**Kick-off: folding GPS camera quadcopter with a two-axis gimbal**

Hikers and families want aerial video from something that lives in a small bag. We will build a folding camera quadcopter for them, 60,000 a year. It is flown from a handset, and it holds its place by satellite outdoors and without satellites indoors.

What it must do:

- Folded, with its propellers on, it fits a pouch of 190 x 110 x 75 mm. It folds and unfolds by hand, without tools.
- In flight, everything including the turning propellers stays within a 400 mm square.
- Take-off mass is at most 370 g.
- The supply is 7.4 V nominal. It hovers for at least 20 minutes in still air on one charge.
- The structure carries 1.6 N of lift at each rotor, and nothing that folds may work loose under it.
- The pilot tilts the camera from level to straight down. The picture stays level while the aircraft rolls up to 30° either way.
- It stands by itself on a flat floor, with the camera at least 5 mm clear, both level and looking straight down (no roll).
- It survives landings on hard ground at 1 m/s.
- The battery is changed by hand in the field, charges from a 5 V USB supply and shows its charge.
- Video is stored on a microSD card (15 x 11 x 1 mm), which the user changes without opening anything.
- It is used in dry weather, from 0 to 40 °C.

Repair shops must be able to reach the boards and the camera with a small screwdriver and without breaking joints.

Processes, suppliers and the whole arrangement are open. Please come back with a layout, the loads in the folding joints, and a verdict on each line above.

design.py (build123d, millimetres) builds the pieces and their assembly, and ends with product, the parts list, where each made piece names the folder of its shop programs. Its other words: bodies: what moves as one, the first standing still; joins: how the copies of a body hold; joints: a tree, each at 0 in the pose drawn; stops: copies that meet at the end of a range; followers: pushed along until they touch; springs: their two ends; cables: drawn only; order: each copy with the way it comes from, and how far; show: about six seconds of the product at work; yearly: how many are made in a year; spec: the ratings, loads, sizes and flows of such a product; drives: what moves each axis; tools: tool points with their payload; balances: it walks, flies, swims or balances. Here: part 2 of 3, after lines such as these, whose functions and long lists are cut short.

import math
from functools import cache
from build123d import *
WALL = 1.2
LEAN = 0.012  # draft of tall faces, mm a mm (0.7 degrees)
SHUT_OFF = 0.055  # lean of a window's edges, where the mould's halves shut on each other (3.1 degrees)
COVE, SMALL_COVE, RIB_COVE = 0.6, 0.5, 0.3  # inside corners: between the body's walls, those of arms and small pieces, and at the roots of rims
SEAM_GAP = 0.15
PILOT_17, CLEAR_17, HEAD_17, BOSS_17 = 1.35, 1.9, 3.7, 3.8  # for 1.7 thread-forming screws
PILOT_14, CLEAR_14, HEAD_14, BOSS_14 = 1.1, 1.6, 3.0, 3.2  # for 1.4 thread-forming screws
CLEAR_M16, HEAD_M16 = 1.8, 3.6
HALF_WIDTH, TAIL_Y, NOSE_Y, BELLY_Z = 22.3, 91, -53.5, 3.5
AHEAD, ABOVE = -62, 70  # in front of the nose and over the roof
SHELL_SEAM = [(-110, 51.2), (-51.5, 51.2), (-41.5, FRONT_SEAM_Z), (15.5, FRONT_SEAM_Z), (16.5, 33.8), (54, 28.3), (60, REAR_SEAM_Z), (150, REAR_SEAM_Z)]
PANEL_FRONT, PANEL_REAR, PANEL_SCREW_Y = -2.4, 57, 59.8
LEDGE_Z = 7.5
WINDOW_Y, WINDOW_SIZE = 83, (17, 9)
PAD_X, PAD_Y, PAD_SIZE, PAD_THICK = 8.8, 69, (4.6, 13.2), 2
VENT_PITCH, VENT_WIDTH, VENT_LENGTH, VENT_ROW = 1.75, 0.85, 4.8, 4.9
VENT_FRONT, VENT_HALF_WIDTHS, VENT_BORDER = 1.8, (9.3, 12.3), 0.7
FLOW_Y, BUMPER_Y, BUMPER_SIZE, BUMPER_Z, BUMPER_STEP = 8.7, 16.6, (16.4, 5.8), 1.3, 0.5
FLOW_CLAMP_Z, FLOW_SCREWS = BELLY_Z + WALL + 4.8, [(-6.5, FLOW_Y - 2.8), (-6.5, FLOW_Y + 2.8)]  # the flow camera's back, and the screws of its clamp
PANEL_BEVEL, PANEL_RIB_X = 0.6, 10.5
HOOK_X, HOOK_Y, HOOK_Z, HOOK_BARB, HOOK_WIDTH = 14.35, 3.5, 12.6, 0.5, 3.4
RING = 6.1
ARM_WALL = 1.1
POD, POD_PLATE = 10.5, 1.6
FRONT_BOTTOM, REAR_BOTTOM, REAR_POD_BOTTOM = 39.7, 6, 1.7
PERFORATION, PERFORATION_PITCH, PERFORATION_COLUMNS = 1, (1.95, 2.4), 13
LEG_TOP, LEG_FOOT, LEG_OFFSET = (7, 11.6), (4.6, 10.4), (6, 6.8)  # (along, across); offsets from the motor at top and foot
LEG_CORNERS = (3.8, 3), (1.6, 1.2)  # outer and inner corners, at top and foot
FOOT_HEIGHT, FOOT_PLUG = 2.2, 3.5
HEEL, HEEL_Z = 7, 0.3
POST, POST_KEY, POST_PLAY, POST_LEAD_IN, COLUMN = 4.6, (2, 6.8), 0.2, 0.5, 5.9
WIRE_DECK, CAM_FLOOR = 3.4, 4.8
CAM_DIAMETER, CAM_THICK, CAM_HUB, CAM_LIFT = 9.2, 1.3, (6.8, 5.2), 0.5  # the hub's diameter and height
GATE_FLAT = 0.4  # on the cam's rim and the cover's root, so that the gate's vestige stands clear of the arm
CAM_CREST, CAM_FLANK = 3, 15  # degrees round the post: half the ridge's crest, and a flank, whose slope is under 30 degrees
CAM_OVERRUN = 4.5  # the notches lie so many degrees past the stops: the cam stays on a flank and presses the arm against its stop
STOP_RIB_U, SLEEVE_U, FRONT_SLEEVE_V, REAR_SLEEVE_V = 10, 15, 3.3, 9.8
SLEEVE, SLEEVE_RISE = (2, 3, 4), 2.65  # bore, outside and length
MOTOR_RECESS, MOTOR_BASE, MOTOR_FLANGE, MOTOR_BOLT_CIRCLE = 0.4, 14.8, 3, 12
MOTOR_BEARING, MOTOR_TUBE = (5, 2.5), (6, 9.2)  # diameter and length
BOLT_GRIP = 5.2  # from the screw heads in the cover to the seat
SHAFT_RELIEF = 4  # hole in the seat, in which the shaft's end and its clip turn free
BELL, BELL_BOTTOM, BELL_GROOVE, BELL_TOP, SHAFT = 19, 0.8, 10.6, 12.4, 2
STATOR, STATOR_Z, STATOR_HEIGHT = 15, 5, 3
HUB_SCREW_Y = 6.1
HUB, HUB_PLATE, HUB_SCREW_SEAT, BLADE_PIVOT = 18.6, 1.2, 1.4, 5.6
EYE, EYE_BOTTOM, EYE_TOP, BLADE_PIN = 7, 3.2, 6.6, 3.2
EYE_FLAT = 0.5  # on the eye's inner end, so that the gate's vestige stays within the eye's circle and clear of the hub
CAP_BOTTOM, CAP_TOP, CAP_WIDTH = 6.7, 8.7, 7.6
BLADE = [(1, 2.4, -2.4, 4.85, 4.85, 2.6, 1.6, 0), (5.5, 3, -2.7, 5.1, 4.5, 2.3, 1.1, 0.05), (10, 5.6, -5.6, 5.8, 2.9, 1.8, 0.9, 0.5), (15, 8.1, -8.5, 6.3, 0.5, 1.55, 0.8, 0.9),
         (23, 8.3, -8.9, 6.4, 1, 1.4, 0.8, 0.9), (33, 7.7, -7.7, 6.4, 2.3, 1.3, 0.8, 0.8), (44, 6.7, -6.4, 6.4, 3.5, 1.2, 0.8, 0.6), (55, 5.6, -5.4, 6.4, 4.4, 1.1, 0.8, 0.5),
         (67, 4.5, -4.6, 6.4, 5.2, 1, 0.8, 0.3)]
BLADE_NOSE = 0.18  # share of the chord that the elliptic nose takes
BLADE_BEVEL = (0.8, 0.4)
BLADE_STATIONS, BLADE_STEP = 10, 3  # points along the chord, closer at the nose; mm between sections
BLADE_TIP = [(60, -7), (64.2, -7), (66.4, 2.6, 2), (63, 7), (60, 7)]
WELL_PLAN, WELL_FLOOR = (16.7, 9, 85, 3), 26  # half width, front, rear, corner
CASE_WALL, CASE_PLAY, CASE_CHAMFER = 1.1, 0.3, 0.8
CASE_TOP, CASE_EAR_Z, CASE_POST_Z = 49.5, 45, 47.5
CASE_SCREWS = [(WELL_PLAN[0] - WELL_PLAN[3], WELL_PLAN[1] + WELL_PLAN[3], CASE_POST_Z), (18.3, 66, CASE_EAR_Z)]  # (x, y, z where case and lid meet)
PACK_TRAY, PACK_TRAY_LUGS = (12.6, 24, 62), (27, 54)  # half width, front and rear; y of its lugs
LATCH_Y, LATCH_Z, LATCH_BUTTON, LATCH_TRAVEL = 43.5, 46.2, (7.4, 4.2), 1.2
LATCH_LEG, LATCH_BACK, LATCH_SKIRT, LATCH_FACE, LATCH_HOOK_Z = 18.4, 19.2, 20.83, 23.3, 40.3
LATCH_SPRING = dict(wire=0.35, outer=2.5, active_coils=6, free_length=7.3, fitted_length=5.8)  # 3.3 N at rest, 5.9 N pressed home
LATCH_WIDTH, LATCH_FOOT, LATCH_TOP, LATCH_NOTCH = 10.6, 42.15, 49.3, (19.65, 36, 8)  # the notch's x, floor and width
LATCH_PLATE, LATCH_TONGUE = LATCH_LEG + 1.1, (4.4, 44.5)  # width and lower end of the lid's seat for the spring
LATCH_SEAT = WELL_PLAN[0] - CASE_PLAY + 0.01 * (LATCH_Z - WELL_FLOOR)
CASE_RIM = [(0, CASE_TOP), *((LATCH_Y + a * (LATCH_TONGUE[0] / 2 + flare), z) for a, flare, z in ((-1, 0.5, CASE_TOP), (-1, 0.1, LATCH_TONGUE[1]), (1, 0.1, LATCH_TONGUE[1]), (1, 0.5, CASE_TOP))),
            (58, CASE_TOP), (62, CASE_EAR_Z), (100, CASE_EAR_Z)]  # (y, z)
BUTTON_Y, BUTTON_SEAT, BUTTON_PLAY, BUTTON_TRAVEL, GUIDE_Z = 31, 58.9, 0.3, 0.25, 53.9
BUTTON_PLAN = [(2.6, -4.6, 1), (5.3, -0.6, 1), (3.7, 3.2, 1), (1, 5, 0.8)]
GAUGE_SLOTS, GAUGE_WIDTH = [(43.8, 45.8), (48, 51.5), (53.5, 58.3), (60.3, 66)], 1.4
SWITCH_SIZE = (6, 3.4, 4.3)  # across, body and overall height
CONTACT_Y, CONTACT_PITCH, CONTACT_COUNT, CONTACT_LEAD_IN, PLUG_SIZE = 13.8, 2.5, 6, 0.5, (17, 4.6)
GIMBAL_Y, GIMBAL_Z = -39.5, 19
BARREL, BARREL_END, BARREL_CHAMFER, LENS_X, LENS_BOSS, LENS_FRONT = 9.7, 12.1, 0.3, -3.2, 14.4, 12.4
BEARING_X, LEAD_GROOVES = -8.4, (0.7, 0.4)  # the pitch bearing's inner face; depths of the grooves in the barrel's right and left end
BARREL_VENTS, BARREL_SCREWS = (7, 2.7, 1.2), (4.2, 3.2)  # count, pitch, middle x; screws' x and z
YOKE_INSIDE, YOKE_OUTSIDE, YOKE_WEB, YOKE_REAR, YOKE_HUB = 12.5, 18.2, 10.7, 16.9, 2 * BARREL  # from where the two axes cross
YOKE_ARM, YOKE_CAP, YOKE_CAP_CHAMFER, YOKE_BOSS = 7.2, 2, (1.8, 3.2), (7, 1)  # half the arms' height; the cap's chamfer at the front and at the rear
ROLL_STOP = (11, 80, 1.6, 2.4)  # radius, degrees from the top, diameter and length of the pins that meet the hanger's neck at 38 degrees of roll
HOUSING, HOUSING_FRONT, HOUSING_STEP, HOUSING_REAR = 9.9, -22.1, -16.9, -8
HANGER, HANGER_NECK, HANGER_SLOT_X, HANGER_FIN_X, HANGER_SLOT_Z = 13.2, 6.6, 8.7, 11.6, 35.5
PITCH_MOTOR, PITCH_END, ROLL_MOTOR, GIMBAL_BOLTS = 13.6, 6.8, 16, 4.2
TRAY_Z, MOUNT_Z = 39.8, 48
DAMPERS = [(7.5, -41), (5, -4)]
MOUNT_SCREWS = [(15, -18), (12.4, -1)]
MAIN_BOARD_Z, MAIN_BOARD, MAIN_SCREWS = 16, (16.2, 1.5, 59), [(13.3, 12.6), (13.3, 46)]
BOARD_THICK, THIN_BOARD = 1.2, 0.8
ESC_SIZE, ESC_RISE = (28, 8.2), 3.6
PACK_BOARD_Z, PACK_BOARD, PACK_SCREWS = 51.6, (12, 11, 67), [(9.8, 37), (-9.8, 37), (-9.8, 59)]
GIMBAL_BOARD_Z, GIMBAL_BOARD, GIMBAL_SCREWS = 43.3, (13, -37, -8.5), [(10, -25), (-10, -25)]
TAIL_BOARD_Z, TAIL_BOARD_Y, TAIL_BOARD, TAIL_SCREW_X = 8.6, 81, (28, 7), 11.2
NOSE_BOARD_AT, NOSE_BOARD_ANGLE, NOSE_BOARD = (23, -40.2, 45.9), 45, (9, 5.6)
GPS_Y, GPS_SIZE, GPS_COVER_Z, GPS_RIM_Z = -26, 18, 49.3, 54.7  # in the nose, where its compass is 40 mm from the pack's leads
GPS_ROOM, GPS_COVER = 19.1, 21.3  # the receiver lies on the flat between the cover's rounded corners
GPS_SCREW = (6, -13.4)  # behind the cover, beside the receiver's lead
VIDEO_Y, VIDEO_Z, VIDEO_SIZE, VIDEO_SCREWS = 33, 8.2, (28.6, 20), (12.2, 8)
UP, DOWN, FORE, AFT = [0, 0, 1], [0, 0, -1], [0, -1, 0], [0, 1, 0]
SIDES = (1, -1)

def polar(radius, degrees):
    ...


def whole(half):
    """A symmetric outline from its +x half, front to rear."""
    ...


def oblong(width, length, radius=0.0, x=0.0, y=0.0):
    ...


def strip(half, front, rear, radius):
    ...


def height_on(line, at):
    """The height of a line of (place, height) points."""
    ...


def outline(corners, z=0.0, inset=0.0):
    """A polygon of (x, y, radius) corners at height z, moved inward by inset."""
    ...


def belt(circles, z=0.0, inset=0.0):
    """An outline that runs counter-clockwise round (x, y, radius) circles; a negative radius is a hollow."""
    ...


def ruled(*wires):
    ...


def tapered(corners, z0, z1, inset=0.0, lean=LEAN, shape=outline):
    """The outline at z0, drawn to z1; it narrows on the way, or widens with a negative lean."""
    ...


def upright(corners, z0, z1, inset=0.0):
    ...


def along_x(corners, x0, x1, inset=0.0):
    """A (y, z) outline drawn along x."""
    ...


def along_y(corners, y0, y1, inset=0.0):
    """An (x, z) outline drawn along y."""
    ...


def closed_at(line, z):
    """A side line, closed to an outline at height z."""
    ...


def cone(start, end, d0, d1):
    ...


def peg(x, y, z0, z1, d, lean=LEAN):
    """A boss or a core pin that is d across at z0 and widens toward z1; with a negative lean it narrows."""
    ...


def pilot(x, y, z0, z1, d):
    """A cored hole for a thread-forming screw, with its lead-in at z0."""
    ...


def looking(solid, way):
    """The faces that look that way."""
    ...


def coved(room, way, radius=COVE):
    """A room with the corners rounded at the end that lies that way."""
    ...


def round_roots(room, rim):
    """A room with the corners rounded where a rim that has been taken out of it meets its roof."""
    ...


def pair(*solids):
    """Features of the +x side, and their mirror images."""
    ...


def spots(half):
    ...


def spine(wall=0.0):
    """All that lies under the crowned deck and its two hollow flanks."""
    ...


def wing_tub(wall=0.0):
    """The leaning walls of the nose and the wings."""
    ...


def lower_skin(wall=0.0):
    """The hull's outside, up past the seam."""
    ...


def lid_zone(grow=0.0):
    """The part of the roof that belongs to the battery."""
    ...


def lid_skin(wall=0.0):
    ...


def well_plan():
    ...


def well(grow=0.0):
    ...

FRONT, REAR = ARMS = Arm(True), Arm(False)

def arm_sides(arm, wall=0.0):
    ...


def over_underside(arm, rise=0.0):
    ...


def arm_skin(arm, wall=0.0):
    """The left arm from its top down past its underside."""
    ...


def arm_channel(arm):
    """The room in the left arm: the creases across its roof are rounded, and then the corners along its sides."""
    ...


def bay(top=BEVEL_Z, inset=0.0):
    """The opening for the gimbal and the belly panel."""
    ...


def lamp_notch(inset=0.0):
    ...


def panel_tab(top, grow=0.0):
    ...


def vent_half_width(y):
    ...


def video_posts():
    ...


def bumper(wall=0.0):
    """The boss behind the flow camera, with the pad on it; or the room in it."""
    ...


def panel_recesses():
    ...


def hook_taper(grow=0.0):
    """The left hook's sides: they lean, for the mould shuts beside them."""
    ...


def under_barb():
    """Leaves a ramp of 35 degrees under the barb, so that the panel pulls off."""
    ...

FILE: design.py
def make_belly_panel():
    floor = BELLY_Z + WALL
    plan = bay(HOOK_Z, SEAM_GAP) & upright(oblong(50, 80, 0, 0, PANEL_FRONT + 40), 0, LEDGE_Z)
    with BuildPart() as panel:
        add(lower_skin() & plan)
        add(lower_skin(WALL), mode=Mode.SUBTRACT)
        add([panel_tab(BELLY_Z + 2.7), bumper(), tapered(oblong(26, WALL, 0, 0, PANEL_FRONT + WALL / 2), floor - 0.5, floor + 1.6)])
        add(pair(tapered(oblong(1, 2.4, 0, PANEL_RIB_X, PANEL_FRONT + 1.8), floor - 0.5, LEDGE_Z)))
        add(along_x([(PANEL_FRONT - 1, BELLY_Z + PANEL_BEVEL + 1), (PANEL_FRONT - 1, BELLY_Z - 1), (PANEL_FRONT + PANEL_BEVEL + 1, BELLY_Z - 1)], -20, 20), mode=Mode.SUBTRACT)
        # Grooves within a sunk border, and slots that alternate between them
        rim = whole([(vent_half_width(VENT_FRONT), VENT_FRONT, 6), (vent_half_width(PANEL_REAR), PANEL_REAR + 0.5)])
        lands = [peg(0, FLOW_Y, 0, 6, 10.8, 0), upright(oblong(BUMPER_SIZE[0] + 1.6, BUMPER_SIZE[1] + 1.6, BUMPER_SIZE[1] / 2 + 0.8, 0, BUMPER_Y), 0, 6), upright(oblong(6, 6, 0, 0, PANEL_SCREW_Y - 3.2), 0, 6)]
        field = upright(rim, BELLY_Z - 1, BELLY_Z + 0.3).cut(*lands)
        lanes = range(-6, 7)
        add([groove for k in lanes for groove in (upright(oblong(VENT_WIDTH, 70, 0, k * VENT_PITCH, 30), 0, 6) & field).solids() if groove.volume > 0.3], mode=Mode.SUBTRACT)
        border = upright(rim, BELLY_Z - 1, BELLY_Z + 0.3, -0.05) - upright([*((x, y + 2 * (y > PANEL_REAR), *r) for x, y, *r in rim)], 0, 6, VENT_BORDER)
        add(border - lands[1], mode=Mode.SUBTRACT)
        # The two outer ribs begin with a square end, where the border leaves them half their width
        rib = VENT_PITCH - VENT_WIDTH
        for x in ((k + 0.5) * VENT_PITCH for k in lanes[-2:]):
            start = height_on([(vent_half_width(y), y) for y in (VENT_FRONT, PANEL_REAR)], x + VENT_BORDER)
            add(pair(upright(oblong(rib + 0.2, start, 0, x, start / 2), 0, 6) & field), mode=Mode.SUBTRACT)
        slots = [(k * VENT_PITCH, PANEL_REAR - 4.6 - row * VENT_ROW) for row in range(11) for k in lanes if (k + row) % 2 == 0]
        slots = [upright(oblong(VENT_WIDTH, VENT_LENGTH, 0, x, y), 0, 6) for x, y in slots if abs(x) + 0.5 < vent_half_width(y - VENT_LENGTH / 2)]
        open_field = upright(rim, 0, 6).cut(*lands, upright(oblong(11.6, 11.6, 0, 0, FLOW_Y), 0, 6), *(upright(oblong(BOSS_14 + 0.4, BOSS_14 + 1, 0, x, y), 0, 6) for x, y in (*video_posts(), *spots(FLOW_SCREWS))))
        keeps_width = lambda vent: vent.volume > max(6, 0.85 * VENT_WIDTH * vent.bounding_box().size.Y * vent.bounding_box().size.Z)
        add([vent for slot in slots for vent in (slot & open_field or Part()).solids() if keeps_width(vent)], mode=Mode.SUBTRACT)
        # Seat of the flow camera, posts of the video board, stops and hooks
        add(tapered(oblong(10.4, 10.4, 1, 0, FLOW_Y), floor, floor + 2.8))
        add(upright(oblong(8.3, 8.3, 0, 0, FLOW_Y), floor + 1.2, floor + 4), mode=Mode.SUBTRACT)
        add([peg(x, y, VIDEO_Z, floor - 0.3, BOSS_14) for x, y in video_posts()])
        add([pilot(x, y, VIDEO_Z, floor - 0.2, PILOT_14) for x, y in video_posts()], mode=Mode.SUBTRACT)
        add([peg(x, y, FLOW_CLAMP_Z, floor - 0.3, BOSS_14) for x, y in FLOW_SCREWS])
        add([pilot(x, y, FLOW_CLAMP_Z, floor + 0.5, PILOT_14) for x, y in FLOW_SCREWS], mode=Mode.SUBTRACT)
        stop = tapered(oblong(1.2, 3, 0, 12.8, MAIN_SCREWS[0][1] - 1), LEDGE_Z, floor - 0.3, 0, -LEAN)
        barb = 0.15 + HOOK_BARB
        section = [(-1.2, floor - 0.2), (barb, floor - 0.2), (barb, HOOK_Z + 0.8), (-0.2, HOOK_Z + 2.3), (-1.05, HOOK_Z + 2.3)]
        hook = along_y([(HOOK_X + x, z) for x, z in section], 0, 8) & hook_taper()
        add(pair(stop, hook))
        add(pair(under_barb()), mode=Mode.SUBTRACT)
        add([bumper(WALL), *panel_recesses(), peg(0, FLOW_Y, 0, 8, 5.4, 0), peg(0, PANEL_SCREW_Y, 0, 8, CLEAR_14, 0)], mode=Mode.SUBTRACT)
    return panel.part


def make_flow_clamp():
    """It holds the flow camera down by its right edge, clear of the leads that cross its middle."""
    with BuildPart() as clamp:
        add(tapered(oblong(6.6, 9, 1.5, -4.9, FLOW_Y), FLOW_CLAMP_Z, FLOW_CLAMP_Z + WALL))
        add([peg(x, y, FLOW_CLAMP_Z - 1, FLOW_CLAMP_Z + 3, CLEAR_14, 0) for x, y in FLOW_SCREWS], mode=Mode.SUBTRACT)
    return clamp.part


def make_nose_lens(side):
    with BuildPart() as lens:
        add(wing_tub(-0.8) & lamp_notch(0.05))
        add(wing_tub(WALL), mode=Mode.SUBTRACT)
        add(along_x(closed_at(SHELL_SEAM, 0), 0, 50, 0.05), mode=Mode.INTERSECT)
    return lens.part if side > 0 else lens.part.mirror(Plane.YZ)


def make_tail_window():
    width, length = WINDOW_SIZE
    with BuildPart() as window:
        with BuildSketch():
            RectangleRounded(width - 0.1, length - 0.1, 1.95)
        extrude(amount=WALL)
        with BuildSketch(Plane.XY.offset(WALL)):
            RectangleRounded(width + 1.6, length + 1.6, 2.8)
            RectangleRounded(width - 2.5, length - 2.5, 0.8, mode=Mode.SUBTRACT)
        extrude(amount=1.1)
    return window.part


def make_tail_pad():
    with BuildPart() as pad:
        with BuildSketch():
            SlotOverall(PAD_SIZE[1], PAD_SIZE[0], rotation=90)
        extrude(amount=PAD_THICK)
    return pad.part


def receiver_room():
    """The inside of the cover, and the notch for the lead."""
    return [coved(tapered(oblong(GPS_ROOM, GPS_ROOM, 0.7), 1, 8, 0, -LEAN), DOWN, SMALL_COVE), tapered(oblong(3, 4, 0, 0, GPS_ROOM / 2), 1, 8, 0, -SHUT_OFF)]


def receiver_ribs():
    """Under the roof, within the rim: they hold the receiver down by its edges and centre its patch antenna."""
    low, rim = GPS_COVER_Z + 1 + 2.2, GPS_RIM_Z + 0.2
    rib = along_y([(7.85, low), (9.2, low), (9.25, rim), (10, rim), (10, ABOVE), (7.7, ABOVE)], -2, 2) & tapered(oblong(6, 1, 0, 9, 0), low - 1, ABOVE, 0, -0.009)
    return [Pos(0, GPS_Y, 0) * Rot(0, 0, turn) * rib.solid() for turn in (0, 90, 180, 270)]


def make_receiver_cover():
    top, places = GPS_RIM_Z - GPS_COVER_Z, [(x, y - GPS_Y) for x, y in spots([GPS_SCREW])]
    with BuildPart() as cover:
        add([tapered(oblong(GPS_COVER, GPS_COVER, 1.8), top, 0), *(tapered(oblong(4.4, 7, 2, x, y - 1.3), top, top - WALL) for x, y in places)])
        add([*receiver_room(), *(peg(x, y, 3, 7, CLEAR_14, 0) for x, y in places)], mode=Mode.SUBTRACT)
    return cover.part


# Arms

def handed(part, side):
    return part if side > 0 else part.mirror(Plane.XZ)


def cam_ridges(z, angle):
    """The detent's two ridges, pointing down from z. They widen with the radius, so that their flanks bear along their length."""
    def section(radius):
        crest, foot = (radius * math.tan(math.radians(a)) for a in (CAM_CREST, CAM_CREST + CAM_FLANK))
        return Wire.make_polygon([(radius, y, h) for y, h in whole([(crest, z - CAM_LIFT), (foot, z), (foot, z + 0.2)])])
    return [ruled(section(1.8), section(5.2)).rotate(Axis.Z, angle + turn) for turn in (0, 180)]


def cam_cup(arm):
    """The cup in the arm's root, with notches for the cam's two rests."""
    floor, overrun = arm.root + CAM_FLOOR, math.copysign(CAM_OVERRUN, arm.fold)
    cup = peg(0, 0, floor - 1, floor + 8, CAM_DIAMETER + 0.3)
    rests = [notch for fold in (-overrun, arm.fold + overrun) for notch in cam_ridges(floor, -arm.angle - fold)]
    return (upright(oblong(14, 14), floor, floor + 9).fuse(*rests) & cup).clean()


def wire_gap(arm):
    """The wires' way out of the root; it leaves both ends of the wall rounded."""
    (a, b), middle = arm.wire_gap, RING - ARM_WALL / 2
    end = lambda angle, way: [polar(middle - 1, angle - way * 10), (*polar(middle, angle + way * 2), 0.6), polar(middle + 1, angle - way * 7)]
    return tapered([*end(a, 1), polar(11, (a + b) / 2), *reversed(end(b, -1)), polar(3, (a + b) / 2)], arm.root + WIRE_DECK, arm.root - 2, 0, -SHUT_OFF)


def esc_ledges(arm):
    return [(arm.vents + a * 4, arm.v + b * (ESC_SIZE[1] / 2 - 0.1)) for a in (1, -1) for b in (1, -1)]


def root_ribs(arm):
    """The rib behind the arm's stops, and the one whose notch holds the wires' sleeve."""
    (u, v, z), foot, seat = arm.sleeve, arm.root + ARM_WALL + 0.15, SLEEVE[1] + 0.06
    notch = cone((u - 2, v, z), (u + 2, v, z), seat, seat) + tapered(oblong(4, seat, 0, u, v), z, foot - 1, 0, -LEAN)
    return [tapered(oblong(1, 20, 0, STOP_RIB_U, v - 11.6), foot, 60, 0, -0.009), tapered(oblong(1, 40, 0, u, 0), foot, 60, 0, -0.009) - notch]


@cache
def left_arm(arm):
    inside = arm_skin(arm, ARM_WALL / 2)
    with BuildPart() as body:
        add(arm_skin(arm))
        add(arm_channel(arm), mode=Mode.SUBTRACT)
        add(over_underside(arm), mode=Mode.INTERSECT)
        # Root, screw bosses and ledges for the speed controller
        root = peg(0, 0, arm.root + WIRE_DECK, 60, CAM_DIAMETER + 2.3, 0.009)
        bosses = [peg(u, arm.v, arm.bottom + 2.6, 60, BOSS_14) for u in arm.screws]
        bosses += [peg(u, v, arm.seat - BOLT_GRIP + WALL, arm.seat, BOSS_17) for u, v in arm.bolts[1:]]
        ledges = [tapered(oblong(1, 2.4, 0, u, v + math.copysign(0.65, v - arm.v)), arm.bottom + ESC_RISE + THIN_BOARD, 60, 0, -0.009) for u, v in esc_ledges(arm)]
        cheeks = [tapered(oblong(1, 2, 0, u, v + math.copysign(1.2, v - arm.v)), arm.bottom + ESC_RISE - 0.3, arm.bottom + ESC_RISE + 1, 0.02, -0.009) for u, v in esc_ledges(arm)]
        add([s & inside for s in (root, *bosses, *ledges, *cheeks, *root_ribs(arm))])
        add([cam_cup(arm), wire_gap(arm), peg(0, 0, arm.root, arm.root + 8, POST + POST_PLAY + 0.1, 0)], mode=Mode.SUBTRACT)
        add([pilot(u, arm.v, arm.bottom + 2.6, arm.bottom + 9, PILOT_14) for u in arm.screws], mode=Mode.SUBTRACT)
        # Motor seat
        with Locations((arm.u, arm.v, arm.seat)):
            Cylinder(MOTOR_BASE / 2 + 0.1, 1, align=(Align.CENTER, Align.CENTER, Align.MIN), mode=Mode.SUBTRACT)
            Hole(SHAFT_RELIEF / 2, POD_PLATE)
        add([peg(u, v, arm.seat + 0.1, arm.seat - BOLT_GRIP, CLEAR_M16, 0.009) for u, v in arm.bolts], mode=Mode.SUBTRACT)
        add(upright(oblong(3.6, 4.2, 1, arm.u - 5.5, arm.v), arm.seat - 2, arm.seat + 0.1), mode=Mode.SUBTRACT)
    return body.part


def make_arm(arm, side):
    return handed(left_arm(arm), side)


def leg_section(z, inset=0.0):
    """The front leg at height z."""
    f = (FRONT_BOTTOM - z) / (FRONT_BOTTOM - FOOT_HEIGHT)
    blend = lambda top, foot: top + f * (foot - top)
    along, across, outer, inner = blend(LEG_TOP[0], LEG_FOOT[0]), blend(LEG_TOP[1], LEG_FOOT[1]), blend(*LEG_CORNERS[0]), blend(*LEG_CORNERS[1])
    corners = [(x, y, outer if k < 2 else inner) for k, (x, y, _) in enumerate(oblong(along, across, 0, FRONT.u + blend(*LEG_OFFSET), 0))]
    return outline(corners, z, inset)


def foot_plug(grow=0.0):
    corners = oblong(LEG_FOOT[0] - 2.2, LEG_FOOT[1] - 3, 1, FRONT.u + LEG_OFFSET[1] - 0.1, 0)
    return tapered(corners, FOOT_HEIGHT - grow * 10, FOOT_HEIGHT + FOOT_PLUG + grow * 10, -grow, 0.03)


def cover_hollow(arm):
    """The inside of the leg, or of the heel under a rear pod."""
    if arm.front:
        return ruled(leg_section(FOOT_HEIGHT + FOOT_PLUG + 1.6, 1.05), leg_section(FRONT_BOTTOM + 3, 1.15))
    return cone((arm.u, arm.v, HEEL_Z + WALL), (arm.u, arm.v, arm.pod_bottom + 2), HEEL - 3, HEEL - 1.5)


def cover_recesses(arm):
    return [*(peg(u, arm.v, arm.bottom + 1.5, arm.bottom - 1, HEAD_14) for u in arm.screws), *(peg(u, v, arm.seat - BOLT_GRIP, arm.pod_bottom - 1, HEAD_M16) for u, v in arm.bolts[1:])]


@cache
def left_arm_cover(arm):
    plan = arm_sides(arm, ARM_WALL + 0.12)
    with BuildPart() as cover:
        add(plan & over_underside(arm))
        add(over_underside(arm, ARM_WALL), mode=Mode.SUBTRACT)
        add(upright(oblong(2 * GATE_FLAT, 2 * RING, 0, cover.part.bounding_box().min.X, 0), 0, ABOVE), mode=Mode.SUBTRACT)
        floor = arm.bottom + ARM_WALL / 2
        add([peg(u, arm.v, arm.bottom + 2.6, floor, HEAD_14 + 2) for u in arm.screws])
        add([peg(u, v, arm.seat - BOLT_GRIP + WALL, arm.pod_bottom + ARM_WALL / 2, HEAD_M16 + 2) for u, v in arm.bolts[1:]])
        add([tapered(oblong(1.6, 0.9, 0, u, v - math.copysign(0.25, v - arm.v)), arm.bottom + ESC_RISE, floor, 0, -0.009) for u, v in esc_ledges(arm)])
        add([tapered(oblong(1, 4, 0, arm.vents + a * (ESC_SIZE[0] / 2 + 0.6), arm.v), arm.bottom + ESC_RISE + THIN_BOARD - 0.2, floor, 0, -0.009) for a in (1, -1)])
        # Braces that carry a landing from the leg or heel up to the motor's seat
        add([tapered(oblong(7.5, 1.1, 0, arm.u + 3.05, arm.v + way * 5.3), arm.pod_top - POD_PLATE - 0.05, arm.pod_bottom + ARM_WALL / 2, 0, -0.009) for way in SIDES])
        if arm.front:
            add(ruled(leg_section(FOOT_HEIGHT), leg_section(FRONT_BOTTOM)))
            add(foot_plug(0.03), mode=Mode.SUBTRACT)
        else:
            add(cone((arm.u, arm.v, HEEL_Z), (arm.u, arm.v, arm.pod_bottom), HEEL - 1.4, HEEL))
        add([cover_hollow(arm), *cover_recesses(arm), peg(0, 0, arm.root - 1, arm.root + 2, POST + POST_PLAY + 0.02, 0)], mode=Mode.SUBTRACT)
        add([*(peg(u, arm.v, 0, 60, CLEAR_14, 0) for u in arm.screws), *(peg(u, v, arm.pod_bottom, 60, CLEAR_M16, 0) for u, v in arm.bolts[1:])], mode=Mode.SUBTRACT)
        along, across = PERFORATION_PITCH
        with BuildSketch(Plane.XY.offset(arm.bottom)):
            with Locations(*((arm.vents + (k - PERFORATION_COLUMNS // 2) * along, arm.v + row * across) for k in range(PERFORATION_COLUMNS) for row in ((-0.5, 0.5) if k % 2 else (-0.9, 0, 0.9)))):
                Circle(PERFORATION / 2)
        extrude(amount=ARM_WALL, mode=Mode.SUBTRACT)
    return cover.part


def make_arm_cover(arm, side):
    return handed(left_arm_cover(arm), side)


def make_foot():
    to_origin = Pos(-FRONT.u, 0, 0)
    with BuildPart() as foot:
        add(to_origin * ruled(leg_section(0, 0.5), leg_section(0.6), leg_section(FOOT_HEIGHT)))
        add(to_origin * foot_plug())
    return foot.part


def make_detent_cam():
    hub, height = CAM_HUB
    with BuildPart() as cam:
        with BuildSketch():
            Circle(CAM_DIAMETER / 2)
            with Locations((0, CAM_DIAMETER / 2)):
                Rectangle(CAM_DIAMETER, 2 * GATE_FLAT, mode=Mode.SUBTRACT)
        extrude(amount=CAM_THICK)
        add([ridge & peg(0, 0, -1, 1, CAM_DIAMETER - 0.2, 0) for ridge in cam_ridges(0, 0)])
        # The hub stands in the spring, and its slots take the post's keys
        add(peg(0, 0, CAM_THICK, height, hub, -0.009))
        add([peg(0, 0, -1, height, POST + POST_PLAY + 0.1, 0.009), tapered(oblong(POST_KEY[0] - 0.03, POST_KEY[1] + 0.1), -1, height, 0, -0.009)], mode=Mode.SUBTRACT)
    return cam.part


def make_spring(spring):
    with BuildPart() as coil:
        with BuildSketch():
            Circle(spring["outer"] / 2)
            Circle(spring["outer"] / 2 - spring["wire"], mode=Mode.SUBTRACT)
        extrude(amount=spring["fitted_length"])
    return coil.part


# Propellers

def blade_point(row, across, face):
    """A point of the aerofoil, from its leading edge (0) to the bevel of its trailing edge (1), on the upper (1) or lower (-1) face or between them (0)."""
    s, lead, trail, z_lead, z_trail, thick, edge, camber = row
    along = across * (1 - BLADE_BEVEL[0] / (lead - trail))
    nose, tail = max(1 - across / BLADE_NOSE, 0), max(across - BLADE_NOSE, 0) / (1 - BLADE_NOSE)
    depth = thick * math.sqrt(1 - nose ** 2) - (thick - edge) * tail ** 2
    return Vector(s, lead + along * (trail - lead), z_lead + along * (z_trail - z_lead) + camber * 4 * along * (1 - along) * (1.25 - 0.5 * along) + face * depth / 2)


@cache
def blade_rail(across, face):
    """The smooth line from root to tip through the same point of each row."""
    return Edge.make_spline([blade_point(row, across, face) for row in BLADE], parameters=[row[0] for row in BLADE])


def on_blade(s, across, face):
    rail = blade_rail(across, face)
    return rail @ 0 if s <= BLADE[0][0] else rail @ 1 if s >= BLADE[-1][0] else Vector(rail.intersect(Plane.YZ.offset(s)).vertices()[0])


def trailing_edge(s, face):
    """The end of the bevel, which runs on along the section's middle line."""
    (length, lost), heading = BLADE_BEVEL, on_blade(s, 1, 0) - on_blade(s, 0.98, 0)
    return on_blade(s, 1, face) + heading * (length / abs(heading.Y)) - Vector(0, 0, face * lost / 2)


def blade_section(s):
    """From the trailing edge under the blade, round the nose and back over it."""
    stations = range(-BLADE_STATIONS, BLADE_STATIONS + 1)
    points = [on_blade(s, (k / BLADE_STATIONS) ** 2, math.copysign(1, k)) for k in stations]
    bevel = [points[-1], trailing_edge(s, 1), trailing_edge(s, -1), points[0]]
    return Wire([Edge.make_spline(points, parameters=list(stations)), *(Edge.make_line(a, b) for a, b in zip(bevel, bevel[1:]))])


@cache
def counter_clockwise_blade():
    with BuildPart() as blade:
        add(Solid.make_loft([blade_section(s) for s in range(BLADE[0][0], BLADE[-1][0] + 1, BLADE_STEP)]))
        add(upright([(-5, -12), (60, -12), *BLADE_TIP[1:-1], (60, 12), (-5, 12)], -5, 12), mode=Mode.INTERSECT)
        middle = (EYE_BOTTOM + EYE_TOP) / 2
        add([peg(0, 0, middle, z, EYE, -0.02) for z in (EYE_BOTTOM, EYE_TOP)])
        flat = [(-EYE, 0), *((EYE_FLAT - EYE / 2 + 0.02 * abs(z - middle), z) for z in (0, middle, 8)), (-EYE, 8)]
        add([along_y(flat, -EYE, EYE), peg(0, 0, 0, 8, BLADE_PIN + 0.2, 0)], mode=Mode.SUBTRACT)
    return blade.part


def make_blade(hand):
    return handed(counter_clockwise_blade(), hand)


def hub_recesses():
    """Sunk into the hub's underside: the pivot screws' heads and the motor shaft."""
    return [*pair(peg(BLADE_PIVOT, 0, 1.4, -1, HEAD_14)), peg(0, 0, 5.2, -1, SHAFT + 0.03, 0.009)]


def make_hub():
    seat = EYE_BOTTOM - 0.05
    with BuildPart() as hub:
        Cylinder(HUB / 2, HUB_PLATE, align=(Align.CENTER, Align.CENTER, Align.MIN))
        add(pair(peg(BLADE_PIVOT, 0, seat, HUB_PLATE, EYE - 0.6, 0.03)))
        add([peg(0, y, seat - 0.8, HUB_PLATE, 6.1, 0.02) for y in (HUB_SCREW_Y, -HUB_SCREW_Y)])
        add(tapered(oblong(3.6, 6.8, 1.7), CAP_BOTTOM, HUB_PLATE, 0.05, -LEAN))
        add(upright(oblong(6, 1.6), HUB_PLATE, seat - 0.4))
        add([peg(0, y, HUB_SCREW_SEAT, 8, 4.3) for y in (HUB_SCREW_Y, -HUB_SCREW_Y)], mode=Mode.SUBTRACT)
        add([*hub_recesses(), *pair(peg(BLADE_PIVOT, 0, seat - 0.6, 8, BLADE_PIN + 0.1, 0), peg(BLADE_PIVOT, 0, 0, 8, CLEAR_14, 0))], mode=Mode.SUBTRACT)
        with Locations((0, HUB_SCREW_Y, HUB_SCREW_SEAT), (0, -HUB_SCREW_Y, HUB_SCREW_SEAT)):
            Hole(1.1, HUB_SCREW_SEAT)
    return hub.part


def make_hub_cap():
    foot = EYE_BOTTOM - 0.65
    with BuildPart() as cap:
        with BuildSketch(Plane.XY.offset(CAP_BOTTOM)):
            SlotOverall(HUB, CAP_WIDTH)
        extrude(amount=CAP_TOP - CAP_BOTTOM, taper=2)
        fillet(cap.edges().group_by(Axis.Z)[-1], 0.4)
        add(pair(peg(BLADE_PIVOT, 0, foot, CAP_BOTTOM, BLADE_PIN, 0.009)))
        add(pair(pilot(BLADE_PIVOT, 0, foot, CAP_TOP - 1.1, PILOT_14)), mode=Mode.SUBTRACT)
    return cap.part


# Battery

def case_rim(gap=0.0):
    """All that lies under the case's rim."""
    return along_x(closed_at([(-20, CASE_TOP), *CASE_RIM[1:]], 0), -40, 40, -gap)


def case_room():
    return coved(tapered(well_plan(), WELL_FLOOR + CASE_WALL, ABOVE, CASE_PLAY + CASE_WALL, -0.01), DOWN)


def case_counterbore():
    """For the left front screw, which goes in through the case's floor."""
    x, y, z = CASE_SCREWS[0]
    return peg(x, y, z - WALL, WELL_FLOOR - 1, HEAD_14 - 0.15, 0.009)


def tray_lugs(grow=0.0):
    return [tapered(oblong(2 * (WELL_PLAN[0] - CASE_PLAY + 0.2 + 20 * grow), 4, 0, 0, y), CASE_TOP - WALL, CASE_TOP + 10 * grow, -grow, -LEAN) for y in PACK_TRAY_LUGS]


def make_battery_case():
    floor, (ear_x, ear_y, ear_z) = WELL_FLOOR + CASE_WALL, CASE_SCREWS[1]
    with BuildPart() as case:
        add(tapered(well_plan(), WELL_FLOOR, ABOVE, CASE_PLAY, -0.01))
        chamfer(case.edges().group_by(Axis.Z)[0], CASE_CHAMFER)
        add(case_rim(), mode=Mode.INTERSECT)
        add([case_room(), *tray_lugs(0.05)], mode=Mode.SUBTRACT)
        add(pair(tapered(oblong(1, PLUG_SIZE[1] + 1.4, 0, PLUG_SIZE[0] / 2 + 0.6, CONTACT_Y - 0.7), floor, floor + 5.8)))
        # Two posts and two ears for the screws that close the pack
        x, y, z = CASE_SCREWS[0]
        add(pair(peg(x, y, z, floor - 0.1, HEAD_14 + 1.9, 0.009), tapered(oblong(4.6, 4.4, 1.2, ear_x - 0.2, ear_y), ear_z, ear_z - WALL)))
        add(pair(case_counterbore(), *(peg(x, y, z - 2, z + 1, CLEAR_14, 0) for x, y, z in CASE_SCREWS)), mode=Mode.SUBTRACT)
        with BuildSketch(Plane.XY.offset(WELL_FLOOR)):
            with Locations((0, CONTACT_Y)):
                RectangleRounded(PLUG_SIZE[0] - 1.6, PLUG_SIZE[1] - 0.8, 0.5)
        extrude(amount=CASE_WALL, mode=Mode.SUBTRACT)
    return case.part


def make_board_tray():
    """It lies in the case's rim and carries the board, so that the pack is wired before its lid goes on."""
    half, front, rear = PACK_TRAY
    with BuildPart() as tray:
        add([tapered(strip(half, front, rear, 2), CASE_TOP - WALL, CASE_TOP, 0, -LEAN), *tray_lugs()])
        add([peg(x, y, PACK_BOARD_Z, CASE_TOP, BOSS_14) for x, y in PACK_SCREWS])
        add(peg(0, BUTTON_Y, PACK_BOARD_Z, CASE_TOP, 2))  # under the power switch
        add([pilot(x, y, PACK_BOARD_Z, CASE_TOP - WALL - 0.1, PILOT_14) for x, y in PACK_SCREWS], mode=Mode.SUBTRACT)
    return tray.part


def latch_button(x0, x1, grow=0.0, lean=LEAN):
    return Plane.YZ.location * tapered(oblong(*LATCH_BUTTON, 0.9, LATCH_Y, LATCH_Z), x0, x1, -grow, lean)


def latch_window(reach=26):
    return latch_button(LATCH_SKIRT - 0.4, reach, 0.15, -LEAN)


def button_plan():
    return whole([(x, BUTTON_Y + y, r) for x, y, r in BUTTON_PLAN])


def gauge_slots():
    return [oblong(GAUGE_WIDTH, b - a, GAUGE_WIDTH / 2, 0, (a + b) / 2) for a, b in GAUGE_SLOTS]


def lid_hollows():
    """The room within the lid's rim, and the channel between rim and skirt."""
    room = coved(lid_skin(WALL), UP)
    inner, outer = tapered(well_plan(), WELL_FLOOR, ABOVE, CASE_PLAY + CASE_WALL - 0.45, 0.01), tapered(well_plan(), WELL_FLOOR, ABOVE, CASE_PLAY, -0.01)
    return coved(room & inner, UP, RIB_COVE), round_roots(room - outer, outer)

def make_battery_lid():
    inside, gap = lid_skin(WALL / 2), 0.1
    with BuildPart() as lid:
        # The rim over the case stands between two hollows; beside each latch it comes down as a tongue with a gusset, which seats the spring
        low, over_well = LATCH_TONGUE[1], well(0.3)
        add(lid_skin() & (lid_zone(-SEAM_GAP) + over_well))
        add([*lid_hollows(), over_well & case_rim(gap)], mode=Mode.SUBTRACT)
        gusset = along_y([(15.9, low + 1), (15.9, 60), (13.2, 60), (13.4, CASE_TOP)], 0, 90) & tapered(oblong(8, 1, 0, 15, LATCH_Y), low, 61, 0, -0.009)
        # Rails beside and over the latches, seat of the button, and bosses for the case's screws
        rails = [tapered(oblong(4.6, 1, 0, 19.3, LATCH_Y + a * (LATCH_WIDTH / 2 + 0.7)), 43, 60, 0, -0.009) for a in (1, -1)]
        rails += [tapered(oblong(1.2, 1, 0, 16.8, LATCH_Y + a * (LATCH_WIDTH / 2 + 0.7)), CASE_TOP + gap, 60, 0.05, -0.009) for a in (1, -1)]
        rails += [tapered(oblong(5.5, 1, 0, 18.9, LATCH_Y + a * (LATCH_WIDTH / 2 - 1.6)), CASE_TOP + 0.05, 60, 0, -0.009) for a in (1, 0, -1)]
        collar = tapered(button_plan(), BUTTON_SEAT + BUTTON_PLAY, ABOVE, -1.2, -LEAN)
        bosses = [peg(x, y, z, ABOVE, BOSS_14, 0.009) for x, y, z in CASE_SCREWS]
        (post_x, post_y, post_z), (ear_x, ear_y, ear_z) = CASE_SCREWS
        bosses += [tapered(oblong(3.4, 3.4, 1.2, post_x + 0.5, post_y - 0.5), CASE_TOP + gap, ABOVE, 0, -0.009), tapered(oblong(1.6, 2.2, 0, ear_x - 1.5, ear_y), ear_z + gap, ABOVE, 0, -0.009)]
        add([collar & inside, *pair(*(s & inside for s in (gusset, *rails, *bosses)))])
        add(pair(pilot(post_x, post_y, post_z, post_z + 11.5, PILOT_14), pilot(ear_x, ear_y, ear_z, ear_z + 4.4, PILOT_14)), mode=Mode.SUBTRACT)
        add([upright(button_plan(), BUTTON_SEAT - 1, ABOVE, -SEAM_GAP), *(upright(slot, GUIDE_Z, ABOVE) for slot in gauge_slots()), *pair(latch_window())], mode=Mode.SUBTRACT)
        add(tapered(oblong(11.2, 4, 0, 0, WELL_PLAN[1] + 0.5), PACK_BOARD_Z + BOARD_THICK + 5.9, CASE_TOP - 1, 0, -0.02), mode=Mode.SUBTRACT)  # for a micro USB plug of 10.6 x 8.5
    return lid.part


def latch_spring_pocket():
    seat = LATCH_SEAT + LATCH_SPRING["fitted_length"]
    return cone((seat, LATCH_Y, LATCH_Z), (LATCH_BACK - 1, LATCH_Y, LATCH_Z), LATCH_SPRING["outer"] + 0.08, LATCH_SPRING["outer"] + 0.18)


def make_battery_latch():
    height, middle = LATCH_TOP - LATCH_FOOT, (LATCH_TOP + LATCH_FOOT) / 2
    with BuildPart() as latch:
        add(along_x(oblong(LATCH_WIDTH, height, 0.3, LATCH_Y, middle), LATCH_BACK, LATCH_SKIRT))
        add(latch_button(LATCH_SKIRT, LATCH_FACE))
        chamfer(latch.edges().group_by(Axis.X)[-1], 0.4)
        # Leg and hook
        hook = [(LATCH_LEG, 44), (LATCH_LEG, 37), (LATCH_PLATE - 0.2, 37), (LATCH_PLATE + 1, LATCH_HOOK_Z - 0.7), (LATCH_PLATE + 1, LATCH_HOOK_Z), (LATCH_PLATE, LATCH_HOOK_Z), (LATCH_PLATE, 44)]
        add(along_y(hook, LATCH_Y - 3.7, LATCH_Y + 3.7))
        # Two runners slide between the lid's rails and the deck. They reach above and below the button, so that the latch lands square on the case, wherever it is pressed
        add([along_x(oblong(2, height, 0.3, LATCH_Y + a * (LATCH_WIDTH / 2 - 1), middle), LATCH_SEAT + LATCH_TRAVEL + 0.03, LATCH_BACK) for a in (1, -1)])
        add(latch_spring_pocket(), mode=Mode.SUBTRACT)
    return latch.part


def make_power_button():
    with BuildPart() as button:
        add(upright(button_plan(), BUTTON_SEAT, ABOVE) & spine())
        add(upright(button_plan(), BUTTON_SEAT - 1, BUTTON_SEAT, -0.9))
        add(peg(0, BUTTON_Y, PACK_BOARD_Z + BOARD_THICK + SWITCH_SIZE[2], BUTTON_SEAT - 1, 2.4))
    return button.part


def make_light_guide():
    first, last = GAUGE_SLOTS[0][0], GAUGE_SLOTS[-1][1]
    with BuildPart() as guide:
        add(upright(oblong(3.4, last - first + 1, 0.8, 0, (first + last) / 2), GUIDE_Z, GUIDE_Z + 1.1))
        add([tapered(slot, GUIDE_Z + 1.1, 62, 0.01, 0.009) & spine() for slot in gauge_slots()])
    return guide.part


# Gimbal: barrel and yoke are drawn about the point where the two axes cross

def barrel_form(way, wall=0.0):
    """The front (-1) or rear (1) half of the camera's barrel, or the room in it."""
    r, edge = BARREL - wall, 14 if wall else BARREL_END - BARREL_CHAMFER
    drum = cone((-edge, 0, 0), (edge, 0, 0), 2 * r, 2 * r).fuse(*pair(cone((edge, 0, 0), (edge + 1, 0, 0), 2 * r, 2 * r - 2)))
    return drum & (Plane.XZ.location * tapered(oblong(2 * BARREL_END, 30), way * bool(wall), -way * 12, wall * 0.95, 0.01))


def barrel_vents(way):
    """The slots across the seam on top, and those below."""
    count, pitch, middle = BARREL_VENTS
    slot = lambda k, z, start, end: Plane.XZ.location * tapered(oblong(1.1, 4, 0, middle + (k - count // 2) * pitch, z), -way * start, -way * end, 0, -LEAN)
    return [slot(k, 9.55, 2.8, -0.5) for k in range(count)], [slot(k, -9.55, 1.8, 12) for k in range(count)]


def barrel_screw_spots():
    return [(BARREL_SCREWS[0], z) for z in (BARREL_SCREWS[1], -BARREL_SCREWS[1])]


def barrel_recesses(way):
    """Sunk in from outside: the seat of the cover glass, or the screws' heads."""
    if way < 0:
        return [cone((LENS_X, -LENS_FRONT + 1, 0), (LENS_X, -LENS_FRONT - 1, 0), LENS_BOSS - 1.9, LENS_BOSS - 1.8)]
    return [cone((x, 1.4, z), (x, 12, z), HEAD_14, HEAD_14 + 0.25) for x, z in barrel_screw_spots()]


def lens_room():
    return cone((LENS_X, -LENS_FRONT + 2.1, 0), (LENS_X, -5, 0), 9.8, 10)


def barrel_bores(way):
    """Seats of the pitch bearing (683) and of the pitch motor's bell."""
    bell = cone((6, 0, 0), (15, 0, 0), PITCH_MOTOR + 0.1, PITCH_MOTOR + 0.1) & (Plane.XZ.location * tapered(oblong(20, 30, 0, PITCH_END + 9.88, 0), way, -way * 10, 0, LEAN))
    return [cone((-15, 0, 0), (BEARING_X + 0.6 * (way < 0), 0, 0), 7.1, 7.1), cone((-15, 0, 0), (-7, 0, 0), 5.4, 5.4), bell]


def lead_grooves():
    """In the rear half's ends: the leads lie in them while the barrel slides into the yoke."""
    return [Plane.XZ.location * tapered(oblong(4, 1.8, 0, side * (BARREL_END - depth + 2), 0), -1, -12, 0, -LEAN) for side, depth in zip((-1, 1), LEAD_GROOVES)]


def make_barrel(way):
    inside = barrel_form(way, 0.5)
    rib = lambda x0, x1, height: Plane.XZ.location * tapered(oblong(x1 - x0, height, 0, (x0 + x1) / 2, 0), 0, -way * 12, 0, -0.009)
    with BuildPart() as half:
        add(barrel_form(way))
        if way < 0:
            add(cone((LENS_X, -LENS_FRONT, 0), (LENS_X, -6, 0), LENS_BOSS, LENS_BOSS + 0.4))
        add(barrel_form(way, 1.1), mode=Mode.SUBTRACT)
        # Cradles and screw bosses
        cradles = [rib(-BARREL_END, BEARING_X + (way > 0), 9.2), rib(PITCH_END - 1.3, PITCH_END + 1.2, 9), *[rib(BARREL_END - 1.7, BARREL_END, 3.8)] * (way > 0)]
        bosses = [cone((x, 0, z), (x, way * 12, z), d, d + 0.25) for x, z in barrel_screw_spots() for d in [BOSS_14 if way < 0 else HEAD_14 + 2]]
        add([s & inside for s in (*cradles, *bosses)])
        upper_vents, lower_vents = barrel_vents(way)
        add([*barrel_bores(way), *upper_vents, *lower_vents, *barrel_recesses(way)], mode=Mode.SUBTRACT)
        if way < 0:
            add([lens_room(), cone((LENS_X, -15, 0), (LENS_X, 0, 0), 8.1, 8.1)], mode=Mode.SUBTRACT)
            add([Rot(90, 0, 0) * pilot(x, z, 0, 5.6, PILOT_14) for x, z in barrel_screw_spots()], mode=Mode.SUBTRACT)
        else:
            add([*lead_grooves(), *(cone((x, -1, z), (x, 3, z), CLEAR_14, CLEAR_14) for x, z in barrel_screw_spots())], mode=Mode.SUBTRACT)
    return half.part


def yoke_side(blend=1.5, corner=1.6):
    """The yoke seen along the pitch axis, a keyhole, as circles of (y, z, radius)."""
    neck, rear = math.sqrt((BARREL + blend) ** 2 - (YOKE_ARM + blend) ** 2), YOKE_ARM - 0.12 - corner
    return [(0, 0, BARREL), (neck, -YOKE_ARM - blend, -blend), (YOKE_REAR - corner, -rear, corner), (YOKE_REAR - corner, rear, corner), (neck, YOKE_ARM + blend, -blend)]


def yoke_end(x0, x1, inset=0.0, lean=0.0, corner=1.6):
    return Plane.YZ.location * tapered(yoke_side(corner=corner), x0, x1, inset, lean, belt)


def yoke_mouth():
    """Between the yoke's arms, and into its web."""
    rooms = [Plane.XZ.location * tapered(oblong(2 * YOKE_INSIDE - 0.1, 40), -YOKE_WEB, 40, 0, -0.009),
             Plane.XZ.location * tapered(oblong(2 * YOKE_INSIDE - 2, 2 * (YOKE_ARM - 1.4), 1), -YOKE_REAR + WALL, -YOKE_WEB, 0, -LEAN),
             cone((0, YOKE_REAR - WALL, 0), (0, YOKE_WEB, 0), YOKE_HUB - 2.8, YOKE_HUB - 2.6)]
    return [coved(room, AFT, SMALL_COVE) for room in rooms]


YOKE_WALL = YOKE_INSIDE + 1.25


def yoke_pocket(side):
    """The hollow of one arm, with its holes: the motor's screws and lead on the left, the pivot bush on the right."""
    holes = [(0, z, CLEAR_M16) for z in (GIMBAL_BOLTS, -GIMBAL_BOLTS)] + [(3.8, 0, 2.4)] if side > 0 else [(0, 0, 4.1)]
    hollow = coved(yoke_end(YOKE_WALL, YOKE_OUTSIDE + 0.5, 1.15, -LEAN, 1.9), (-1, 0, 0), SMALL_COVE)
    pocket = hollow.fuse(*(cone((YOKE_INSIDE - 0.5, y, z), (YOKE_WALL, y, z), d, d) for y, z, d in holes), along_x(oblong(3.2, 4, 1, YOKE_WEB + 2.8, 0), YOKE_INSIDE - 1.6, YOKE_WALL))
    return pocket if side > 0 else pocket.mirror(Plane.YZ)


def make_yoke():
    with BuildPart() as yoke:
        add(yoke_end(-YOKE_OUTSIDE, YOKE_OUTSIDE))
        add(cone((0, YOKE_WEB, 0), (0, YOKE_REAR, 0), YOKE_HUB, YOKE_HUB - 0.2))
        radius, angle, pin, length = ROLL_STOP
        z, x = polar(radius, angle)
        add(pair(cone((x, YOKE_REAR, z), (x, YOKE_REAR + length, z), pin + 0.06, pin)))
        add([*yoke_mouth(), yoke_pocket(1), yoke_pocket(-1)], mode=Mode.SUBTRACT)
        with BuildSketch(Plane.XZ.offset(-YOKE_REAR)):
            Circle(2.05)
            with Locations((0, GIMBAL_BOLTS + 0.3), (0, -GIMBAL_BOLTS - 0.3)):
                Circle(CLEAR_M16 / 2)
        extrude(amount=WALL, mode=Mode.SUBTRACT)
    return yoke.part


def cap_hollow():
    return peg(0, 0, YOKE_CAP - WALL, -0.1, 2 * BARREL - 5.4, 0.1)


def make_yoke_cap():
    """Drawn with its inner face on z = 0."""
    side, (front, rear) = yoke_side(), YOKE_CAP_CHAMFER
    face = [(0, 0, BARREL - front), *((y, z, r - front) if r < 0 else (YOKE_REAR - rear - 0.8, z - math.copysign(front - r + 0.8, z), 0.8) for y, z, r in side[1:])]
    with BuildPart() as cap:
        add(ruled(belt(side), belt(side, 0.5, 0.02), belt(face, YOKE_CAP)))
        add(peg(0, 0, YOKE_CAP, YOKE_CAP + YOKE_BOSS[1], YOKE_BOSS[0], -0.2))
        # Lip that enters the yoke, and hollow
        lip = yoke_side(corner=2.5)
        add(tapered(lip, 0, -0.9, 1.15, 0.02, belt) - tapered(lip, 0, -0.9, 2.2, -0.05, belt))
        add(cap_hollow(), mode=Mode.SUBTRACT)
    return cap.part


HANGER_FLOOR = GIMBAL_Z - 1


def hanger(wall=0.0, bottom=HANGER_FLOOR, half=HANGER, front=HOUSING_STEP):
    return tapered(strip(half, front + 0.25 * wall * (front > HOUSING_FRONT), HOUSING_REAR, 1.3 + wall / 2), TRAY_Z + WALL * (1 + wall), bottom, wall - 0.15, 0.009)


def hanger_neck(wall=0.0):
    return hanger(wall, GIMBAL_Z + 4, HANGER_NECK + 0.6 * (not wall) - 0.3 * wall, HOUSING_FRONT)


def housing_drum(wall=0.0, front=-30, rear=0):
    return cone((0, front, GIMBAL_Z), (0, rear, GIMBAL_Z), 2 * (HOUSING - wall), 2 * (HOUSING - wall))


def hanger_slots():
    """Beside the neck, in the front wall, and in the rear wall for the leads; all open through the tray."""
    top, (inner, outer) = TRAY_Z + 2 * WALL, (HANGER_NECK + 0.1, HOUSING + 0.4)
    front, rear = HOUSING_FRONT - 0.4, HOUSING_STEP + 0.1
    beside_neck = tapered([(inner, front), (outer - SHUT_OFF * (rear - front), front), (outer, rear), (inner, rear)], GIMBAL_Z, top, 0, -0.009)
    return [*pair(beside_neck - housing_drum(), tapered(oblong(1.2, 3, 0, HANGER_SLOT_X, HOUSING_STEP + 0.8), HANGER_SLOT_Z, top, 0, -LEAN)),
            tapered(oblong(5, 3, 0, 0, HOUSING_REAR - 0.9), GIMBAL_Z + HOUSING + 0.8, top, 0, -SHUT_OFF)]


def hanger_room(wall=WALL):
    return hanger(wall, HANGER_FLOOR + wall).fuse(hanger_neck(wall)) - housing_drum(WALL - wall)


ROLL_SEAT = HOUSING_REAR - 1.3


def roll_bore(reach=HOUSING_FRONT - 1):
    holes = [(0, 0, 3.4), (GIMBAL_BOLTS, 0, CLEAR_M16), (-GIMBAL_BOLTS, 0, CLEAR_M16), (0, 5, 2.4)]
    return coved(cone((0, ROLL_SEAT, GIMBAL_Z), (0, reach, GIMBAL_Z), ROLL_MOTOR + 1.2, ROLL_MOTOR + 1.2 + 0.02 * (ROLL_SEAT - reach)), AFT).fuse(
        *(cone((x, ROLL_SEAT, GIMBAL_Z + z), (x, HOUSING_REAR + 0.5, GIMBAL_Z + z), d, d) for x, z, d in holes))


DAMPER_NECK = 3.2


def make_roll_housing():
    tray = whole([(11, -44.5, 3), (14.5, -36, 3), (14.5, HOUSING_FRONT + 1.4, 1), (HANGER - 1, HOUSING_FRONT + 1.4), (HANGER - 1, HOUSING_REAR - 0.5), (8.4, HOUSING_REAR - 0.5), (8.4, -0.6, 3)])
    fin = along_x([(HOUSING_FRONT, TRAY_Z), (HOUSING_FRONT, TRAY_Z - 1.5), (HOUSING_STEP + 0.5, HANGER_SLOT_Z - 2), (HOUSING_STEP + 0.5, TRAY_Z)], 0, 20)
    fin_plan = [(HANGER_FIN_X + x, y) for x, y in ((-0.48, HOUSING_FRONT - 1), (0.55, HOUSING_FRONT - 1), (0.55, HOUSING_STEP + 1), (-0.56, HOUSING_STEP + 1))]
    seam = housing_drum(-1, HOUSING_STEP - 0.3, HOUSING_STEP + 0.1) - housing_drum(0.25)
    with BuildPart() as housing:
        add([hanger(), hanger_neck(), housing_drum() & hanger(0, 5, front=HOUSING_FRONT)])
        add(seam & upright(oblong(2 * HOUSING - 0.6, 60), 0, HANGER_FLOOR), mode=Mode.SUBTRACT)
        add(tapered(strip(0.6, HOUSING_FRONT + 0.3, HOUSING_STEP - 0.4, 0), GIMBAL_Z - HOUSING + 0.3, GIMBAL_Z - HOUSING - 0.6, 0, 0.05))
        add([upright(tray, TRAY_Z, TRAY_Z + WALL), *pair(fin & tapered(fin_plan, TRAY_Z, GIMBAL_Z, 0, 0.009))])
        add([peg(x, y, GIMBAL_BOARD_Z, TRAY_Z + WALL, BOSS_14) for x, y in GIMBAL_SCREWS])
        room = hanger_room().solid()
        floor = {edge for face in looking(room, DOWN) for edge in face.edges()}
        add([room.fillet(SMALL_COVE, [edge for edge in room.edges() if edge in floor]), *hanger_slots(), roll_bore()], mode=Mode.SUBTRACT)
        add([pilot(x, y, GIMBAL_BOARD_Z, TRAY_Z - 0.1, PILOT_14) for x, y in GIMBAL_SCREWS], mode=Mode.SUBTRACT)
        with Locations(*((x, y, TRAY_Z + WALL) for x, y in spots(DAMPERS))):
            Hole(DAMPER_NECK / 2, WALL)
    return housing.part


def make_gimbal_mount():
    (x0, y0), (x1, y1) = MOUNT_SCREWS
    with BuildPart() as mount:
        add(upright(whole([(11, -44.5, 3), (12.5, y0 - 8, 5), (x0 + 1.9, y0 - 2.6, 2), (x0 + 1.9, y0 + 1.6, 1.8), (12.5, y0 + 4.5, 3), (12.5, y1 - 4, 2), (x1 + 1.9, y1 - 2, 1.5), (x1 + 1.9, y1 + 2, 1.9)]), 0, WALL))
        with BuildSketch():
            with Locations((0, -22.5)):
                RectangleRounded(17, 28, 3)
            with Locations(*spots(DAMPERS)):
                Circle(DAMPER_NECK / 2)
            with Locations(*spots(MOUNT_SCREWS)):
                Circle(CLEAR_17 / 2)
        extrude(amount=WALL, mode=Mode.SUBTRACT)
    return mount.part


# Pivot bush, as (diameter, z of its upper end) from the tip
BUSH_STEPS, BUSH_BORE, BUSH_CHAMFER, BUSH_MOUTH = [(2.98, 3), (4, 5.35), (5.5, 6.15)], 1.8, 0.2, 0.6


def make_pivot_bush():
    (journal, a), (seat, b), (flange, c) = BUSH_STEPS
    bore = BUSH_BORE / 2
    with BuildPart() as bush:
        with BuildSketch(Plane.XZ):
            Polygon((bore, BUSH_CHAMFER), (bore + BUSH_CHAMFER, 0), (journal / 2 - BUSH_CHAMFER, 0), (journal / 2, BUSH_CHAMFER), (journal / 2, a), (seat / 2, a), (seat / 2, b),
                    (flange / 2, b), (flange / 2, c), (bore + BUSH_MOUTH, c), (bore, c - BUSH_MOUTH), align=None)
        revolve(axis=Axis.Z)
    return bush.part


# Circuit boards, bare

def make_board(corners, thickness, holes=()):
    with BuildPart() as board:
        add(upright(corners, 0, thickness))
        if holes:
            with Locations(*((x, y, thickness) for x, y in holes)):
                Hole(CLEAR_14 / 2)
    return board.part


# The main, battery and gimbal boards keep the body's x and y, the others are drawn about their middle: (outline, thickness, screw holes)
BOARDS = {
    "main": (strip(*MAIN_BOARD, 2), BOARD_THICK, spots(MAIN_SCREWS)),
    "speed": (oblong(*ESC_SIZE, 1), THIN_BOARD, []),
    "battery": (strip(*PACK_BOARD, 2.5), BOARD_THICK, PACK_SCREWS),
    "gimbal": (strip(*GIMBAL_BOARD, 2), THIN_BOARD, GIMBAL_SCREWS),
    "tail": (oblong(*TAIL_BOARD, 1), THIN_BOARD, spots([(TAIL_SCREW_X, 0)])),
    "nose": (oblong(*NOSE_BOARD, 0.6), THIN_BOARD, []),
}


def make_circuit_board(name):
    return make_board(*BOARDS[name])


# Bought parts

def make_turned(profile):
    """A round part from its (radius, z) section."""
    with BuildPart() as part:
        with BuildSketch(Plane.XZ):
            Polygon(*profile, align=None)
        revolve(axis=Axis.Z)
    return part.part


def make_screw(d, length, head, height, point):
    """A pan head screw with a cross recess; the shank points to -z."""
    tip = (0.15, -length) if point else (0.38 * d, -length)
    with BuildPart() as screw:
        add(make_turned([(0, -length), tip, (d / 2, -length + (0.8 if point else 0.12) * d), (d / 2, 0), (head / 2, 0), (head / 2, 0.55 * height), (0.33 * head, height), (0, height)]))
        with BuildSketch(Plane.XY.offset(height)):
            Rectangle(0.55 * head, 0.14 * head)
            Rectangle(0.14 * head, 0.55 * head)
        extrude(amount=-0.6 * height, mode=Mode.SUBTRACT)
    return screw.part


def make_ring(bore, outside, width):
    return make_turned([(bore / 2, 0), (outside / 2, 0), (outside / 2, width), (bore / 2, width)])


MOTOR_BOLTS = [polar(MOTOR_BOLT_CIRCLE / 2, angle) for angle in (0, 120, 240)]
BELL_WALL, BELL_DECK, MAGNET = 0.7, 2.6, 1.1


def make_motor_base():
    tube, top = MOTOR_TUBE
    with BuildPart() as base:
        add(make_turned([(MOTOR_BEARING[0] / 2, 0), (MOTOR_BASE / 2, 0), (MOTOR_BASE / 2, MOTOR_FLANGE), (tube / 2, MOTOR_FLANGE), (tube / 2, top), (MOTOR_BEARING[0] / 2, top)]))
        with Locations(*((x, y, MOTOR_FLANGE) for x, y in MOTOR_BOLTS)):
            Hole(0.8, MOTOR_FLANGE)
        add(upright(oblong(5, 4.2, 0, -6.2, 0), 0, MOTOR_FLANGE), mode=Mode.SUBTRACT)
    return base.part


def make_motor_stator():  # nine wound teeth
    with BuildPart() as stator:
        with BuildSketch(Plane.XY.offset(STATOR_Z)):
            Circle(STATOR / 2)
            with PolarLocations(STATOR / 2, 9, 20):
                Rectangle(3, 1.2, mode=Mode.SUBTRACT)
            Circle(STATOR / 2 - 0.7, mode=Mode.SUBTRACT)
            Circle(MOTOR_TUBE[0] / 2 + 1)
            Circle(MOTOR_TUBE[0] / 2, mode=Mode.SUBTRACT)
        extrude(amount=STATOR_HEIGHT)
        coil = along_x(oblong(2.5, STATOR_HEIGHT + 2.2, 1, 0, STATOR_Z + STATOR_HEIGHT / 2), MOTOR_TUBE[0] / 2 + 0.7, STATOR / 2 - 0.55)
        add([coil.rotate(Axis.Z, 40 * k) for k in range(9)])
    return stator.part


def make_motor_bell():
    r, deck = BELL / 2, BELL_TOP - BELL_DECK
    with BuildPart() as bell:
        add(make_turned([(0, 0.1), (SHAFT / 2, 0.1), (SHAFT / 2, MOTOR_TUBE[1] + 0.1), (1.5, MOTOR_TUBE[1] + 0.1), (1.5, deck), (r - BELL_WALL, deck), (r - BELL_WALL, BELL_BOTTOM), (r, BELL_BOTTOM),
                         (r, BELL_GROOVE - 0.25), (r - 0.25, BELL_GROOVE), (r, BELL_GROOVE + 0.25), (r, BELL_TOP - 0.4), (r - 0.4, BELL_TOP), (SHAFT / 2, BELL_TOP), (SHAFT / 2, BELL_TOP + 3), (0, BELL_TOP + 3)]))
        add(make_ring(SHAFT - 0.2, 3.4, 0.4).moved(Pos(0, 0, 0.2)))  # retaining clip
        with Locations((0, HUB_SCREW_Y, BELL_TOP), (0, -HUB_SCREW_Y, BELL_TOP)):
            Hole(1, BELL_DECK)
        with Locations(*((*polar(5.6, angle), BELL_TOP) for angle in (30, 150, 210, 330))):
            Hole(2, BELL_DECK)
    return bell.part
